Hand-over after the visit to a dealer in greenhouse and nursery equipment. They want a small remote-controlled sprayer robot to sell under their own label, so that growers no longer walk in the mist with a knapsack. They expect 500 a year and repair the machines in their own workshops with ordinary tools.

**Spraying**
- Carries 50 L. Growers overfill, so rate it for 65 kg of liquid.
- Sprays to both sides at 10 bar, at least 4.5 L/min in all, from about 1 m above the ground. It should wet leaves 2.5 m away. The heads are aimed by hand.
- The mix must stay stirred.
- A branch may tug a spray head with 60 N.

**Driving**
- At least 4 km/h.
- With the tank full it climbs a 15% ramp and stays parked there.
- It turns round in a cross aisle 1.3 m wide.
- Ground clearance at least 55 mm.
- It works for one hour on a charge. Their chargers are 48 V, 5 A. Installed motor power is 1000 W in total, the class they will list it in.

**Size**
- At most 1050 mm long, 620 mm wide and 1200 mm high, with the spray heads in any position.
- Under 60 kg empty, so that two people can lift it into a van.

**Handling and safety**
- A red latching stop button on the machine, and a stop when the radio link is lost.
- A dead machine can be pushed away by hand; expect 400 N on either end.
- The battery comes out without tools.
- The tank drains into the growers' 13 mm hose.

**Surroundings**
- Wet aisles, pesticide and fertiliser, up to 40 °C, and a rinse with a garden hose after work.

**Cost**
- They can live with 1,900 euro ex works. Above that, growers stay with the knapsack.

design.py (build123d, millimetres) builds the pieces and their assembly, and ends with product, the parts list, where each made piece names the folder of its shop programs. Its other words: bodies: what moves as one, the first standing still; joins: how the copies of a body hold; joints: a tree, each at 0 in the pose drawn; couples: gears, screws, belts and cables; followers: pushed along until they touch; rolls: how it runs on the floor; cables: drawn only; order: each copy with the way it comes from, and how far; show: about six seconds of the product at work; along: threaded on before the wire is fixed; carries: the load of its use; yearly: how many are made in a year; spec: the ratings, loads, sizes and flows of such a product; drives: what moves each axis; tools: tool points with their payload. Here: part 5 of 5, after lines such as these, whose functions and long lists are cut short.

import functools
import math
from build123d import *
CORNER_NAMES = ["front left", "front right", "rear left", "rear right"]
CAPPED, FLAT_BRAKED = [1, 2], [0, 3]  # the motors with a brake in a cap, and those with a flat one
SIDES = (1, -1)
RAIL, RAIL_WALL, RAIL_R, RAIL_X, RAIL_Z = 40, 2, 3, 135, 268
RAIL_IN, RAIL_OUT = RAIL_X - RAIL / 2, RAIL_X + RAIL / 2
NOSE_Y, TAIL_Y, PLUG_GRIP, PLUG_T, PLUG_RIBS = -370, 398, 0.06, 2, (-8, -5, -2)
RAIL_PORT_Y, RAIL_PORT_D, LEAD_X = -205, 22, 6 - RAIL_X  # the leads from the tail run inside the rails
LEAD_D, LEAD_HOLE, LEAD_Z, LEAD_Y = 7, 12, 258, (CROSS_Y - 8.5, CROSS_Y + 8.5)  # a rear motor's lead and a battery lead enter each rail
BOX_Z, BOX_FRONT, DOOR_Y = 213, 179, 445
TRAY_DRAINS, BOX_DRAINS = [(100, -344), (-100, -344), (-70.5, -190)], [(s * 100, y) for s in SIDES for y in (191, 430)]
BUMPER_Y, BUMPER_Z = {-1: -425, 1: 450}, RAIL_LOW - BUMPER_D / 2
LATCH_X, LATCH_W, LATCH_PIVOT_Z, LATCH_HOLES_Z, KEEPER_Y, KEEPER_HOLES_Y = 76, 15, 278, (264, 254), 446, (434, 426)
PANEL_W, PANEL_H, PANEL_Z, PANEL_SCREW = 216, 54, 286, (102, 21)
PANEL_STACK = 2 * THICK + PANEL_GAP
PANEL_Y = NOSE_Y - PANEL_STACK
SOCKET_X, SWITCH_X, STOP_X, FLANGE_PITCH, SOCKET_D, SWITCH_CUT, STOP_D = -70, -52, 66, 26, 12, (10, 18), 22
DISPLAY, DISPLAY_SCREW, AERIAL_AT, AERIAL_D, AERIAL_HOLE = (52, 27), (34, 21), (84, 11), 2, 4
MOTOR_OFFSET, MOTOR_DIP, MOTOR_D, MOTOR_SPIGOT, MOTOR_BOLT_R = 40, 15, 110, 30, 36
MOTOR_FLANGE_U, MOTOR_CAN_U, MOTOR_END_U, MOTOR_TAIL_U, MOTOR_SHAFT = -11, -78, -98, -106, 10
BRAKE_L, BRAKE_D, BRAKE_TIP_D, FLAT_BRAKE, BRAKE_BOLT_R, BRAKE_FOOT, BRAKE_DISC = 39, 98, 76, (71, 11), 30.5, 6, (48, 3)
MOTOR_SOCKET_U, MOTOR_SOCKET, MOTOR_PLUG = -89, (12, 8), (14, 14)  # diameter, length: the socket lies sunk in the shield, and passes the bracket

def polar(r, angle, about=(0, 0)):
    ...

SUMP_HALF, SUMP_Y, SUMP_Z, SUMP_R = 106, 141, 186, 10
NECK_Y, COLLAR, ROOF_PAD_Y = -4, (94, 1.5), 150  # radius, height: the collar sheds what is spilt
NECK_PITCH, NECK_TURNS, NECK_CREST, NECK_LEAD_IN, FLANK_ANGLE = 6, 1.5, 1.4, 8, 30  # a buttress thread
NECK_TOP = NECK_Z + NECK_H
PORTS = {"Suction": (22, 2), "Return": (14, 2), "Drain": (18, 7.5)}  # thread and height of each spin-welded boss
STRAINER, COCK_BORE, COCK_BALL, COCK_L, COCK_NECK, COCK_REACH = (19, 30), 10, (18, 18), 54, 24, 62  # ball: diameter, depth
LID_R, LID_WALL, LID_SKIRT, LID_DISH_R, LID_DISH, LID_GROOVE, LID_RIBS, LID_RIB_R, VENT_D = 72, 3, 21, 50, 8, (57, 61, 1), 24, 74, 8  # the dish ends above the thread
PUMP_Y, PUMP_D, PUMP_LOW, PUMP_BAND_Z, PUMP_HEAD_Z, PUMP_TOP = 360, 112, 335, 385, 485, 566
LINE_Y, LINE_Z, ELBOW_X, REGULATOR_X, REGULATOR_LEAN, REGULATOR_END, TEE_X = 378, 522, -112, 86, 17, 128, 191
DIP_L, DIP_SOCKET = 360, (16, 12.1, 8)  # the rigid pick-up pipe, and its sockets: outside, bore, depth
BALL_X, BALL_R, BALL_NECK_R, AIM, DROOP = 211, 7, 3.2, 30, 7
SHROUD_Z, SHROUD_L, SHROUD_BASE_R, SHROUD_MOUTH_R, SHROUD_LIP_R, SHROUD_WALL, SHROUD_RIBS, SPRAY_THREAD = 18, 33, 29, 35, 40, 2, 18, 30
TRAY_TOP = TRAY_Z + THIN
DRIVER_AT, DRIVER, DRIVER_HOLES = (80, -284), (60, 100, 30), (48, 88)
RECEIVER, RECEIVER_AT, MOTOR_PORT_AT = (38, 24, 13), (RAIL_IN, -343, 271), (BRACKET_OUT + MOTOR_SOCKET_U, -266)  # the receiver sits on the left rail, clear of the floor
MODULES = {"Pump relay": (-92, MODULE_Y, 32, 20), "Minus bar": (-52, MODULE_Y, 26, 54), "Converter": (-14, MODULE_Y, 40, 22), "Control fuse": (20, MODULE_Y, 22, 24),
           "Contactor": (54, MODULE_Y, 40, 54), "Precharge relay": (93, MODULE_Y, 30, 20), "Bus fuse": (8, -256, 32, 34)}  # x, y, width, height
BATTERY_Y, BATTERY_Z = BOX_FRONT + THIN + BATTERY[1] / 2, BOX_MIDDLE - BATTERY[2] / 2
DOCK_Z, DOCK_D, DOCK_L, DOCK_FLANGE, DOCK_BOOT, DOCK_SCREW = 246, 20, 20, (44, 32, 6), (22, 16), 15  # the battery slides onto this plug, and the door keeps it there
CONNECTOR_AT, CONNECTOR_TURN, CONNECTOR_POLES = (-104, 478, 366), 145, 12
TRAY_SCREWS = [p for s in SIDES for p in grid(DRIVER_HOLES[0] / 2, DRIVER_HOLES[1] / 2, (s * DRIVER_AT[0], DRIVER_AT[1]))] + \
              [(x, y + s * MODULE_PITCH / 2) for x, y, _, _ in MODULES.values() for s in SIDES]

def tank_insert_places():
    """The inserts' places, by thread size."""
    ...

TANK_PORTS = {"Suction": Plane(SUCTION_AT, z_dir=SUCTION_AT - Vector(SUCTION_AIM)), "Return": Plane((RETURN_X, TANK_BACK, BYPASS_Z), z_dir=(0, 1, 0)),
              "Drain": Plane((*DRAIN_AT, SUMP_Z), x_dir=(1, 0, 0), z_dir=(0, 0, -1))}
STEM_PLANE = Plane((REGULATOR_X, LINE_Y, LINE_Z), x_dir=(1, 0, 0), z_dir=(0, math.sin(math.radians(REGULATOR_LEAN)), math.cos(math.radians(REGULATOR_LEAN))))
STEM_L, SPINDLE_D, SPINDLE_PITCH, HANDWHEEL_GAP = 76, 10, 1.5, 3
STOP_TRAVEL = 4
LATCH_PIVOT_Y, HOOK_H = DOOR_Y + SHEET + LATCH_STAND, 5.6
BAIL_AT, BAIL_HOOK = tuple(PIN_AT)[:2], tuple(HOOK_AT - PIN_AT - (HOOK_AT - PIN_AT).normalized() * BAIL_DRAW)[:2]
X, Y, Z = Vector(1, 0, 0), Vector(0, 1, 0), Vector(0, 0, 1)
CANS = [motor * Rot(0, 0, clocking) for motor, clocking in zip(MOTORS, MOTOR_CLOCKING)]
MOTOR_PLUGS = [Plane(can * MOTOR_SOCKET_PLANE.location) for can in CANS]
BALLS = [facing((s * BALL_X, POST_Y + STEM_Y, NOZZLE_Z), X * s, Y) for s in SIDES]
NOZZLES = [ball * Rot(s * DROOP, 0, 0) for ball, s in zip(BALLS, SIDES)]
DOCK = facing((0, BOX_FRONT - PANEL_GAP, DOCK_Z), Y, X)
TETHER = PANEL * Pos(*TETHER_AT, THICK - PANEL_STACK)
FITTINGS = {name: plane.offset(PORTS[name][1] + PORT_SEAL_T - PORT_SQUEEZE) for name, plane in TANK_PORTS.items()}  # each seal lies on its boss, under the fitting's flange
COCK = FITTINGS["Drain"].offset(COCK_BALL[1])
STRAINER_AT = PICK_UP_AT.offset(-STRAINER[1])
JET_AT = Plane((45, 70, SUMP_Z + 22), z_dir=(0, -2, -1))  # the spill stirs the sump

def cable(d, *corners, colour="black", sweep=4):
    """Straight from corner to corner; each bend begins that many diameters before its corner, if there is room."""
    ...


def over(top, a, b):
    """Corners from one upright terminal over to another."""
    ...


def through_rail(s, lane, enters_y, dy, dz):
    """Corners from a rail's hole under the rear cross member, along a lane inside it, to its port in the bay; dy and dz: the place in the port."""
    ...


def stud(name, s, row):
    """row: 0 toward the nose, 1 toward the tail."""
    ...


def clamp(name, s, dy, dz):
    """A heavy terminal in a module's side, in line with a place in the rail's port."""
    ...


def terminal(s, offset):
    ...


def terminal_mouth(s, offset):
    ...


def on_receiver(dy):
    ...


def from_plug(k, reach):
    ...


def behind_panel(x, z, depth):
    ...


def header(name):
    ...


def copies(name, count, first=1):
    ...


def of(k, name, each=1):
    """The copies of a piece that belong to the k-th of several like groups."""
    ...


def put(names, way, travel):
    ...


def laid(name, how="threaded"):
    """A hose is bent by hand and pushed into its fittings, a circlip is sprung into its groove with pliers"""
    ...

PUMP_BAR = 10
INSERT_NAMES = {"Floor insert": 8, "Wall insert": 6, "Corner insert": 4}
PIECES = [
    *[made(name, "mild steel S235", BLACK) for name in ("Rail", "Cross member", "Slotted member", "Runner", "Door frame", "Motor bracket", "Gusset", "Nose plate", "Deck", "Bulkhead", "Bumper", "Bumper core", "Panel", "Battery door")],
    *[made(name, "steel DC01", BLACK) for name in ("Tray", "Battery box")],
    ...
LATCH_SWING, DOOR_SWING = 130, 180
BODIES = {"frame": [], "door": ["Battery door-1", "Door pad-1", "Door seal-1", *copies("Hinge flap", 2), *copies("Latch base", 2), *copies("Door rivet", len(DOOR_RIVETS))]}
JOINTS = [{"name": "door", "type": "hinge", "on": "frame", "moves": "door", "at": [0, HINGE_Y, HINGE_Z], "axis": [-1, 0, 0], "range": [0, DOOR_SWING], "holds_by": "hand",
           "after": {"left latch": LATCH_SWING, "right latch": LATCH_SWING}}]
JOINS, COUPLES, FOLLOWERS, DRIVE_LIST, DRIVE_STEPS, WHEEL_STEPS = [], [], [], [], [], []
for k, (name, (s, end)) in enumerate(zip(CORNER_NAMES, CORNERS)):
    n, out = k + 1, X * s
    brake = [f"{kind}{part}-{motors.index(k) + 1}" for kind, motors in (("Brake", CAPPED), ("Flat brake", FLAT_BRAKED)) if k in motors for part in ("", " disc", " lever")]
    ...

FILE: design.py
for n, (name, s) in enumerate((("left", 1), ("right", -1)), 1):
    BODIES[f"{name} nozzle"] = [f"Nozzle body-{n}", f"Shroud-{n}", f"Cap seal-{n}", f"Spray cap-{n}"]
    JOINTS += [{"name": f"{name} nozzle", "type": "ball", "on": "frame", "moves": f"{name} nozzle", "at": list(BALLS[n - 1].position), "axis": [s, 0, 0],
                "range": [-AIM, AIM], "holds_by": [f"Nozzle stem-{n}", f"Nozzle body-{n}"]}]
    JOINS += [[part, f"Rail-{n}", "weld"] for part in ("Slotted member-1", "Cross member-1", f"Nut plate-{n}", "Nose plate-1", "Tray-1", "Battery box-1")]  # MIG; the tray's seams are TIG-welded tight
    JOINS += [[core, f"Bumper-{n}", "weld"] for core in of(n - 1, "Bumper core", 2)]  # TIG, round the leg's end, dressed flush
    JOINS += [[nut, f"Rail-{n}", "stake"] for nut in copies("Rail nut", 16)[n - 1::2] + of(n - 1, "Small rail nut", 2)]
    JOINS += [*[[plug, f"Post-{n}", "press"] for plug in of(n - 1, "Post plug", 2)], [f"Post cap-{n}", f"Post-{n}", "clamp"], [f"Nozzle block-{n}", f"Post-{n}", "clamp"],
              [f"Nozzle block-{n}", f"Nozzle stem-{n}", "clamp"],
              [f"Tee clamp-{2 * n}", f"Post-{n}", "clamp"]]
    BODIES |= {f"{name} latch": [f"Latch lever-{n}"], f"{name} bail": [f"Latch bail-{n}"]}
    JOINTS += [{"name": f"{name} latch", "type": "hinge", "on": "door", "moves": f"{name} latch", "at": [s * LATCH_X, LATCH_PIVOT_Y, LATCH_PIVOT_Z], "axis": [1, 0, 0], "range": [0, LATCH_SWING],
                "holds_by": [f"Latch bail-{n}", f"Latch keeper-{n}"]},
               {"name": f"{name} bail", "type": "hinge", "on": f"{name} latch", "moves": f"{name} bail", "at": [s * LATCH_X, LATCH_PIVOT_Y + BAIL_AT[0], LATCH_PIVOT_Z + BAIL_AT[1]], "axis": [1, 0, 0],
                "range": [-180, 0]}]
    FOLLOWERS += [{"joint": f"{name} bail", "between": [f"Latch bail-{n}", f"Latch keeper-{n}", *of(n - 1, "Keeper screw", 2), "Deck-1", "Battery door-1", "Door seal-1"], "toward": 1}]

BODIES |= {"pump rotor": ["Pump rotor-1"], "handwheel": ["Handwheel-1"], "lid": ["Lid-1", "Lid seal-1", "Vent-1"], "stop button": ["Stop button-1"],
           "battery": ["Battery-1", "Main fuse-1", "Fuse cap-1"], "drain": ["Drain lever-1"]}
JOINTS += [
    {"name": "pump", "type": "hinge", "on": "frame", "moves": "pump rotor", "at": [0, PUMP_Y, PUMP_HEAD_Z], "axis": [0, 0, 1]},
    {"name": "pressure", "type": "screw", "on": "frame", "moves": "handwheel", "at": list(STEM_PLANE.offset(STEM_L).origin), "axis": list(STEM_PLANE.z_dir), "pitch": SPINDLE_PITCH,
     "range": [-360 * HANDWHEEL_GAP / SPINDLE_PITCH, 720]},
    {"name": "lid", "type": "screw", "on": "frame", "moves": "lid", "at": [0, NECK_Y, NECK_TOP], "axis": [0, 0, 1], "pitch": NECK_PITCH, "range": [0, 360 * LID_SKIRT / NECK_PITCH], "comes_out": True},
    {"name": "drain", "type": "hinge", "on": "frame", "moves": "drain", "at": list(COCK.origin), "axis": [1, 0, 0], "range": [0, 90], "holds_by": ["Drain cock-1", "Drain lever-1"]},
    {"name": "battery", "type": "slide", "on": "frame", "moves": "battery", "at": [0, BATTERY_Y, BATTERY_Z], "axis": [0, 1, 0], "range": [0, DOOR_Y - BOX_FRONT + 20], "comes_out": True,
     "after": {"left latch": LATCH_SWING, "right latch": LATCH_SWING, "door": DOOR_SWING}, "holds_by": "hand"},  # the door's pad keeps it on its plug
    {"name": "stop", "type": "slide", "on": "frame", "moves": "stop button", "at": [STOP_X, PANEL_Y, PANEL_Z], "axis": [0, 1, 0], "range": [0, STOP_TRAVEL], "holds_by": ["Stop switch-1", "Stop button-1"]}]
DRIVE_LIST += [{"joint": "pump", "by": ["Pump motor-1", "Pump rotor-1"], "rated": 0.7, "peak": 1.4, "speed": 2700 * 6}]  # the relay limits at twice the rated current

TRAY_PLUGS, BOX_PLUGS = copies("Drain plug", len(TRAY_DRAINS)), copies("Drain plug", len(BOX_DRAINS), len(TRAY_DRAINS) + 1)
SEATS = ["Regulator-1", "Tee-1", "Tee-1", "Tee-1", "Nozzle stem-1", "Nozzle stem-2", "Pump head-1", "Return fitting-1"]
GRIPPED = ["Feed tube-1", "Feed tube-1", "Left hose-1", "Right hose-1", "Left hose-1", "Right hose-1", "Bypass tube-1", "Bypass tube-1"]
JOINS += [[f"Cartridge-{n}", part, "press"] for n, pair in enumerate(zip(SEATS, GRIPPED), 1) for part in pair]  # barbs hold each cartridge, and its collet the tube
JOINS += [[a, b, "press"] for a, b in (
    ("Wide cartridge-1", "Elbow-1"), ("Wide cartridge-2", "Suction fitting-1"), ("Wide cartridge-1", "Suction hose-1"), ("Wide cartridge-2", "Suction hose-1"),
    ("Pump shield-1", "Pump motor-1"), ("Pump cowl-1", "Pump shield-1"), ("Gauge dial-1", "Gauge-1"), ("Gauge needle-1", "Gauge dial-1"),
    ("Drop tube-1", "Return fitting-1"), ("Socket cap-1", "Socket-1"), ("Main fuse-1", "Battery-1"), ("Fuse cap-1", "Battery-1"), ("Leg foot-1", "Pump bracket-1"),
    *zip(TRAY_PLUGS + BOX_PLUGS, ["Tray-1"] * len(TRAY_PLUGS) + ["Battery box-1"] * len(BOX_PLUGS)),
    *[(pole, "Battery plug-1") for pole in copies("Plug pole", 2)], ("Rail plug-1", "Rail-1"), ("Lead plug-1", "Rail-2"),
    *[(part, f"Rail-{n}") for n in (1, 2) for part in (f"Rail grommet-{n}", *of(n - 1, "Lead grommet", 2))],
    *[(nut, "Deck-1") for nut in copies("Cover nut", 4) + copies("Keeper nut", 4)], *[(nut, "Nose plate-1") for nut in copies("Panel nut", 4)],
    *[(part, "Tray-1") for part in copies("Standoff", 4) + copies("Grommet", 2)], *[(part, "Panel-1") for part in copies("Aerial grommet", 2)])]
TANK_INSERTS = {f"{name}-{n}": plane for name, d in INSERT_NAMES.items() for n, plane in enumerate(tank_insert_places()[d], 1)}
JOINS += [[insert, "Tank-1", "press"] for insert in TANK_INSERTS] + [[f"{name} boss-1", "Tank-1", "weld"] for name in PORTS]  # the bosses are spin-welded
JOINS += [["Tray-1", "Nose plate-1", "weld"], ["Tray-1", "Slotted member-1", "weld"], ["Bulkhead-1", "Deck-1", "weld"], ["Door frame-1", "Battery box-1", "weld"]]  # TIG, tight
JOINS += [["Dip tube-1", part, "weld"] for part in ("Suction fitting-1", "Strainer-1")] + [[runner, "Battery box-1", "weld"] for runner in copies("Runner", 2)]  # TIG
JOINS += [[f"{a}-1", f"{b}-1", "glue"] for a, b in (  # adhesive tape
    ("Door pad", "Battery door"), ("Door seal", "Battery door"), ("Plug seal", "Battery box"), ("Receiver", "Rail"), ("Cover seal", "Bulkhead"), ("Panel seal", "Nose plate"), ("Nose seal", "Nose plate"))]
JOINS += [["Lid seal-1", "Lid-1", "press"], ["Vent-1", "Lid-1", "snap"], ["Basket-1", "Tank-1", "rests"]]

SUCTION_WAY = TANK_PORTS["Suction"].z_dir
ORDER = [
    {"put": ["Rail-1"]}, put(["Slotted member-1", "Cross member-1"], -X, 20), put("Rail-2", -X, 20), put(copies("Nut plate", 2), Y, 80), put(copies("Motor bracket", 4), -Z, 20), put(copies("Gusset", 8), -Z, 20),
    {"group": "nose", "steps": [{"put": ["Nose plate-1"]}, put(copies("Panel nut", 4), Y, 5)]}, put("@nose", -Y, 20),
    {"group": "box", "steps": [{"put": ["Battery box-1"]}, put(copies("Runner", 2), Z, 45), put("Door frame-1", Y, 10)]},
    put("Tray-1", -Z, 60), put("@box", Z, 90), put(copies("Standoff", 4), -Z, 12), put(copies("Rail nut", 8) + copies("Small rail nut", 4), Z, 15), put(copies("Rail nut", 8, 9), -Z, 15),
    put(copies("Grommet", 2) + TRAY_PLUGS + BOX_PLUGS, -Z, 10), *[put([f"Rail grommet-{k + 1}", *of(k, "Lead grommet", 2)], X * -s, 10) for k, s in enumerate(SIDES)],
    put("Plug seal-1", -Y, 5), put(["Battery plug-1", *copies("Plug pole", 2)], -Y, 35), put(copies("Plug screw", 2), Y, 10),
    {"group": "gland", "steps": [{"put": ["Lead plug-1"]}, put("Gland-1", Y, 12), put("Gland nut-1", -Y, 12)]}, put("@gland", Y, 20), put("Rail plug-1", Y, 20),
    put(copies("Motor driver", 2) + [f"{name}-1" for name in MODULES] + ["Receiver-1"], Z, 70), put(copies("Tray screw", len(TRAY_SCREWS)), -Z, 12),
    put("Control board-1", Z, 60), put(copies("Board screw", 4), Z, 12),
    put("Display-1", Y, 12), put(["Panel seal-1", "Nose seal-1"], -Y, 12),
    {"group": "panel", "steps": [
        {"put": ["Panel-1"]}, put(["Socket-1", "Main switch-1"], -Y, 25), put(copies("Flange screw", 4), -Y, 10), put(["Stop switch-1", "Stop button-1"], -Y, 45), put("Stop nut-1", Y, 40)]},
    put("@panel", -Y, 45), put(copies("Panel screw", 4) + copies("Display screw", 4), -Y, 15), put(["Socket cap-1", "Tether screw-1", *copies("Aerial grommet", 2)], -Y, 15),
    {"group": "deck", "steps": [
        {"put": ["Deck-1"]}, put(copies("Cover nut", 2), -X, 5), put(copies("Cover nut", 2, 3), X, 5), put(copies("Keeper nut", 4), -Z, 5),
        put("Bulkhead-1", Z, 20), put("Cover seal-1", Z, 60)]},
    put("@deck", Z, 45), put(copies("Deck screw", 4) + copies("Deck bolt", 8), Z, 18),
    {"group": "pick-up", "steps": [{"put": ["Dip tube-1"]}, put("Strainer-1", -SUCTION_WAY, 12), put("Suction fitting-1", SUCTION_WAY, 12)]},
    {"group": "tank", "steps": [  # the inserts go in hot, flush with the face; the drop tube is pushed on its fitting outside, and goes in through its boss
        {"put": ["Tank-1"]}, *[put(insert, plane.z_dir, 22) for insert, plane in TANK_INSERTS.items()],
        *[put(f"{name} {part}-1", plane.z_dir, 15) for name, plane in TANK_PORTS.items() for part in ("boss", "seal")],
        put("@pick-up", SUCTION_WAY, DIP_L + 70), put("Return fitting-1", Y, 35), laid("Drop tube-1"),
        put("Wide cartridge-2", SUCTION_WAY, 15), put("Cartridge-8", Y, 15)]},
    put("@tank", Z, 190), put(copies("Tank washer", 2) + copies("Slide washer", 2), -Z, 25), put(copies("Tank bolt", 2) + copies("Shoulder screw", 2), -Z, 50),
    put(["Drain cock-1", "Drain lever-1"], -Z, 15),
    put("Cover-1", -Y, 220), *[put(of(k, part, 2), X * s, 10) for k, s in enumerate(SIDES) for part in ("Cover washer", "Cover screw")], *DRIVE_STEPS,
    *[step for n, end in ((1, -1), (2, 1)) for step in (
        {"group": f"bumper {n}", "steps": [{"put": [f"Bumper-{n}"]}, put(of(n - 1, "Bumper core", 2), Y * -end, 60)]}, put(f"@bumper {n}", Y * end, 130))],
    put(copies("Bumper bolt", 8), -Z, 32),
    {"group": "pump", "steps": [
        {"put": ["Pump motor-1", "Pump shield-1", "Pump cowl-1", "Pump head-1", "Pump rotor-1"]}, put(copies("Valve plug", 3), Y, 12), put("Pump bracket-1", -Y, 20), put(copies("Pump screw", 4), -Y, 15),
        put(["Regulator-1", "Handwheel-1"], X, 20), put(copies("Bonnet screw", 2), STEM_PLANE.z_dir, 12), put(copies("Regulator screw", 2), X, 18),
        put(["Gauge-1", "Gauge dial-1", "Gauge needle-1"], Y, 15), put("Elbow-1", -X, 15),
        put("Cartridge-1", X, 15), put("Cartridge-7", -X, 15), put("Wide cartridge-1", Z, 15), put("Leg foot-1", -Z, 10)]},
    {"put": ["@pump"], "path": [[0, 8, 0], [20, 0, 0], [0, 0, 260]]}, put(copies("Bracket washer", 4), Y, 22), put(copies("Bracket screw", 4), Y, 20),
    laid("Suction hose-1"), laid("Bypass tube-1"), put("Feed tube-1", X, 20),
    {"group": "tee", "steps": [{"put": ["Tee-1"]}, put("Cartridge-2", -X, 15), put("Cartridge-3", Z, 15), put("Cartridge-4", -Z, 15)]}, put("@tee", X, 20),
    *[step for n, s in enumerate(SIDES, 1) for step in (
        put(f"Post saddle-{n}", X * s, 20), put(f"Post-{n}", Z, 60), put(f"Post cap-{n}", X * s, 20), put(of(n - 1, "Post screw", 4), X * s, 50),
        {"group": f"nozzle {n}", "steps": [
            {"put": [f"Nozzle block-{n}"]}, put([f"Nozzle stem-{n}", f"Nozzle body-{n}"], X * s, 35), put(f"Pinch screw-{2 * n}", Z * s, 25), put(f"Cartridge-{4 + n}", X * -s, 15),
            put(f"Shroud-{n}", Plane(NOZZLES[n - 1]).z_dir, 15), *[put(f"{part}-{n}", Plane(NOZZLES[n - 1]).z_dir, 35) for part in ("Cap seal", "Spray cap")]]},
        put(f"@nozzle {n}", Z, 35), put(f"Pinch screw-{2 * n - 1}", X * s, 25), put(f"Post plug-{2 * n - 1}", Z, 15), put(f"Post plug-{2 * n}", -Z, 15))],
    put(["Tee clamp-2", "Tee clamp-4"], -Y, 20), put("Crossbar-1", Y, 30), put(["Tee clamp-1", "Tee clamp-3"], Y, 20), put(copies("Clamp screw", 8), Y, 18), put(copies("Clamp nut", 8), -Y, 8),
    laid("Left hose-1"), laid("Right hose-1"), put("Pump connector-1", Z, 20),
    {"group": "battery", "steps": [{"put": ["Battery-1"]}, put("Main fuse-1", Y, 25), put("Fuse cap-1", Y, 10)]}, put("@battery", Y, 280),
    {"group": "door", "steps": [
        {"put": ["Battery door-1"]}, put([f"Hinge {part}-{n}" for n in (1, 2) for part in ("leaf", "flap")], -Z, 30),
        put([f"Latch {part}-{n}" for n in (1, 2) for part in ("base", "lever", "bail")], Y, 40), put(copies("Door rivet", 8), -Y, 10), put(["Door pad-1", "Door seal-1"], -Y, 10)]},
    put("@door", Y, 40), put(copies("Hinge rivet", 4), -Z, 10), put(copies("Latch keeper", 2), Y, 50), put(copies("Keeper screw", 4), Z, 10),
    *WHEEL_STEPS, put("Basket-1", Z, 120), {"group": "lid", "steps": [{"put": ["Lid-1"]}, put("Lid seal-1", -Z, 25), put("Vent-1", Z, 10)]},
    put("@lid", Z, 25) | {"lead": NECK_PITCH, "at": [0, NECK_Y, NECK_TOP]}]

# 48 V, 49 A peak: battery with its 60 A fuse (behind the door), its plug, and two leads of 10 mm2 inside the rails: plus to the contactor, minus to the minus bar.
#   Whatever has only that fuse ahead of it is silicone wire of 6 mm2 (75 A) or more: from contactor and bar to each of the two drivers (2 x 15 A), and two short links,
#   from the contactor's battery side to the control fuses, and from its load side to the bus fuses. Every thinner wire starts behind a fuse of its own.
#   Bus fuses: 15 A to the pump's relay (20 A, soft start, limit 10.6 A), 2 A to the precharge resistor, 1 A to the board's bus-sense pin.
#   Left driver: front left and rear left motor; right driver: the two right ones; 9.5 A peak a motor. Each motor's plug has two cores of 1.5 mm2, and two of 0.5 mm2 for its brake.
#   Pump: 5.3 A, two cores of 1.5 mm2. The charging socket reaches the battery through the 5 A fuse.
#   Precharge: from the 3 A fuse through 47 ohm and the 2 A fuse to the drivers' 4 mF. The board measures battery and drivers' bus, closes the contactor at 90% (0.5 s),
#   shows the charge, slows down under 42 V, and does not arm if the bus stays up with the contactor off.
# 12 V, 2.8 A of 5: from the 3 A fuse through the main switch to the converter, and on to the control board. Its five outputs switch the precharge relay (0.1 A), the contactor's
#   coil (0.4 A), the pump's relay (0.1 A) and each side's two brakes (1.1 A). The stop button's closed contact feeds all five and both drivers' enable inputs:
#   pressed, it cuts the drives in two ways, stops the pump and sets four brakes. With no power, each brake is lifted by its lever, and the robot is pushed.
# 5 V, 0.1 A: the board's regulator feeds the controller, the receiver (serial input), the display (two-wire bus) and the drivers' inputs (speed and direction).
ROOF_Z, HEAVY_D, AERIAL_Z, PORT_PLACES = 304, 5, PANEL_Z + AERIAL_AT[1], {"battery": (-2.5, 4), "pump": (-2.5, -3.5), "motor": (4, 0)}
CONNECTOR_WAY, CONNECTOR_SIDE = Vector(*polar(1, CONNECTOR_TURN)), Z * CONNECTOR_POLES / 2
CONNECTOR_ENDS = [Vector(CONNECTOR_AT) + CONNECTOR_WAY * s * 38 for s in SIDES]
BOOT_Y, PUMP_LANE = DOCK.position.Y - DOCK_BOOT[1] + 5, (-RAIL_X - 5, RAIL_PORT_Y + PORT_PLACES["pump"][0], RAIL_Z + PORT_PLACES["pump"][1])

CABLES = [
    *[cable(LEAD_D, (s * DOCK_BOOT[0] / 2, BOOT_Y, DOCK_Z), (s * 35, BOOT_Y, DOCK_Z), (s * 85, LEAD_Y[1], LEAD_Z), *through_rail(s, 13, LEAD_Y[1], *PORT_PLACES["battery"]),
            clamp(name, s, *PORT_PLACES["battery"]), colour=colour) for s, name, colour in ((1, "Contactor", "red"), (-1, "Minus bar", "black"))],
    *[cable(HEAVY_D, *over(ROOF_Z + 2 + 4 * (s < 0), stud("Contactor", -1, 0), terminal(s, -23)), colour="red") for s in SIDES],
    *[cable(HEAVY_D, *over(ROOF_Z + 12, stud("Minus bar", s, 0), terminal(s, -14))) for s in SIDES],
    *[cable(HEAVY_D, *over(ROOF_Z, stud("Contactor", s, 1), stud(block, 1, 1)), colour="red") for s, block in ((1, "Control fuse"), (-1, "Bus fuse"))],
    cable(4, *over(ROOF_Z + 22, stud("Bus fuse", -1, 1), stud("Pump relay", 1, 0)), colour="red"),
    cable(4, *over(ROOF_Z, stud("Minus bar", -1, 1), stud("Pump relay", -1, 0))),
    *[cable(2, *over(top, a, b), colour=colour) for a, b, top, colour in (
        (stud("Control fuse", 1, 0), stud("Precharge relay", -1, 0), 336, "red"), (stud("Precharge relay", 1, 0), stud("Bus fuse", 1, 0), 328, "red"),
        (stud("Minus bar", 1, 1), stud("Converter", -1, 1), 296, "black"))],
    *[cable(2, *behind_panel(x, z, 20), (x, -320, top), (*end[:2], top), end, colour=colour) for x, z, end, top, colour in (
        (SWITCH_X, 5, stud("Control fuse", -1, 0), 320, "red"), (SWITCH_X, -5, stud("Converter", -1, 0), 298, "red"),
        (SOCKET_X, 3, stud("Control fuse", -1, 1), 331, "red"), (SOCKET_X, -3, stud("Minus bar", -1, 0), 298, "black"))],
    *[cable(3, *over(top, header(plug), end)) for plug, end, top in (
        ("supply", stud("Converter", 1, 1), 278), ("receiver", on_receiver(12), 302), ("contactor", stud("Contactor", 1, 0), 311),
        ("precharge", stud("Precharge relay", -1, 1), 322), ("pump relay", stud("Pump relay", 1, 1), 292), ("sense", stud("Converter", -1, 0), 286), ("sense", stud("Bus fuse", -1, 0), 280),
        *[(f"{name} brakes", terminal(s, 22), 283) for name, s in (("left", 1), ("right", -1))],
        *[(f"{name} driver", (s * DRIVER_AT[0], DRIVER_AT[1] + 8 - DRIVER[1] / 2, TRAY_TOP + 21), 272) for name, s in (("left", 1), ("right", -1))])],
    cable(3, *behind_panel(STOP_X, 0, 38), (*header("stop")[:2], PANEL_Z), header("stop")),
    cable(3, behind_panel(header("display")[0], 0, PANEL_STACK + 16)[0], (*header("display")[:2], PANEL_Z), header("display")),
    *[cable(AERIAL_D, *over(AERIAL_Z, on_receiver(dy), (s * AERIAL_AT[0], RECEIVER_AT[1] + dy, 0))[:3], (s * AERIAL_AT[0], PANEL_Y - 14, AERIAL_Z),
            (s * 98, PANEL_Y - 22, PANEL_Z - 4), (s * 106, PANEL_Y - 22, PANEL_Z - 30), (s * 108, PANEL_Y - 22, 170), sweep=8) for s, dy in ((1, -10), (-1, -4))],
    cable(6, (SOCKET_X, PANEL_Y - 20, PANEL_Z), (SOCKET_X - 2, PANEL_Y - 38, PANEL_Z - 2), (SOCKET_X - 30, BUMPER_Y[-1] + 4, PANEL_Z - 22),
          *[(TETHER * Pos(0, 0, out)).position for out in (28, 2.2)]),  # the cap's tether
    *[cable(LEAD_D, from_plug(k, 0)[0], *over(ROOF_Z - 6, (s * MOTOR_PORT_AT[0], MOTOR_PORT_AT[1], 211), terminal(s, 2)), sweep=3.2) for k, s in enumerate(SIDES)],
    *[cable(LEAD_D, *from_plug(k, 26), (s * MOTOR_PORT_AT[0], LEAD_Y[0], LEAD_Z), *through_rail(s, -2, LEAD_Y[0], *PORT_PLACES["motor"]),
            (terminal_mouth(s, 12)[0], RAIL_PORT_Y + PORT_PLACES["motor"][0], RAIL_Z), terminal_mouth(s, 12), sweep=3) for k, s in enumerate(SIDES, 2)],
    *[cable(3, *[(can * Pos(-r, 0, MOTOR_END_U - 5)).position for r in ((BRAKE_D if k in CAPPED else FLAT_BRAKE[0]) / 2, MOTOR_D / 2 + 6)], MOTOR_PLUGS[k].from_local_coords((-MOTOR_PLUG[0] / 2, 0, 6)))
      for k, can in enumerate(CANS)],
    cable(6, (*polar(PUMP_D / 2, 140, (0, PUMP_Y)), PUMP_BAND_Z), (*polar(PUMP_D / 2 + 26, 140, (0, PUMP_Y)), PUMP_BAND_Z), CONNECTOR_ENDS[1] - CONNECTOR_WAY * 14, CONNECTOR_ENDS[1]),
    *[cable(3, end, *[Vector(CONNECTOR_AT) + CONNECTOR_SIDE * s + CONNECTOR_WAY * along for along in (way * 27, way * 15)], colour=colour)
      for end, way in zip(CONNECTOR_ENDS, SIDES) for s, colour in ((-1, "red"), (1, "black"))],
    cable(6, CONNECTOR_ENDS[0], CONNECTOR_ENDS[0] + CONNECTOR_WAY * 14, (-135, 508, 305), (-120, 460, 284), (LEAD_X, TAIL_Y + 34, RAIL_Z), (LEAD_X, TAIL_Y - 40, RAIL_Z),
          (PUMP_LANE[0], SUMP_Y - 60, RAIL_Z + 2), PUMP_LANE, (12 - RAIL_IN, *PUMP_LANE[1:]), stud("Pump relay", -1, 1)),
]

product = {
    "name": "Remote-controlled 50 L sprayer robot",
    "yearly": 500,
    "pieces": {name: entry for piece in PIECES for name, entry in piece.items()},
    "bodies": BODIES,
    "joins": JOINS,
    "joints": JOINTS,
    "couples": COUPLES,
    "followers": FOLLOWERS,
    "drives": DRIVE_LIST,
    "rolls": {"along": [0, -1, 0], "wheels": [[f"{name} wheel", f"Tyre-{n}"] for n, name in enumerate(CORNER_NAMES, 1)]},
    "tools": [{"on": "Tank-1", "at": [0, -20, 400], "payload_kg": 65}],  # filled to the neck
    "carries": [{"on": ["Tank-1"], "newtons": 640}],
    "cables": CABLES,
    "order": ORDER,
    "show": [{"move": {"left nozzle.tilt": 25, "right nozzle.tilt": 25, "pressure": -540}, "seconds": 1},
             {"move": {"roll": 700, "pump": 2160}, "seconds": 2.5, "steady": True},
             {"move": {"left nozzle.tilt": -20, "right nozzle.tilt": -20, "left nozzle.lean": 15, "right nozzle.lean": -15}, "seconds": 1},
             {"move": {"roll": 0, "pump": 4320}, "seconds": 2, "steady": True}],
    "spec": {"grams": 50000, "volts": 48, "watts": 1000, "run_hours": 1,
             "loads": [{"in": "Regulator-1", "bar": PUMP_BAR}, {"joint": "front left wheel", "newton_metres": DRIVE_LIST[0]["peak"]}],
             "flows": [*[{"of": "water", "bar": PUMP_BAR, "in": list(STRAINER_AT.offset(8).origin), "out": list((nozzle * Pos(0, 0, SHROUD_Z + 8)).position), "bore": 3} for nozzle in NOZZLES],
                       {"of": "water", "in": [REGULATOR_X, LINE_Y, LINE_Z], "out": list(JET_AT.offset(-5).origin), "bore": 3},
                       {"of": "water", "in": list(FITTINGS["Drain"].offset(-5).origin), "out": list(FITTINGS["Drain"].offset(COCK_L - 3).origin), "open": {"drain": 90}, "shut": {"drain": 0}, "bore": 9}]},
}
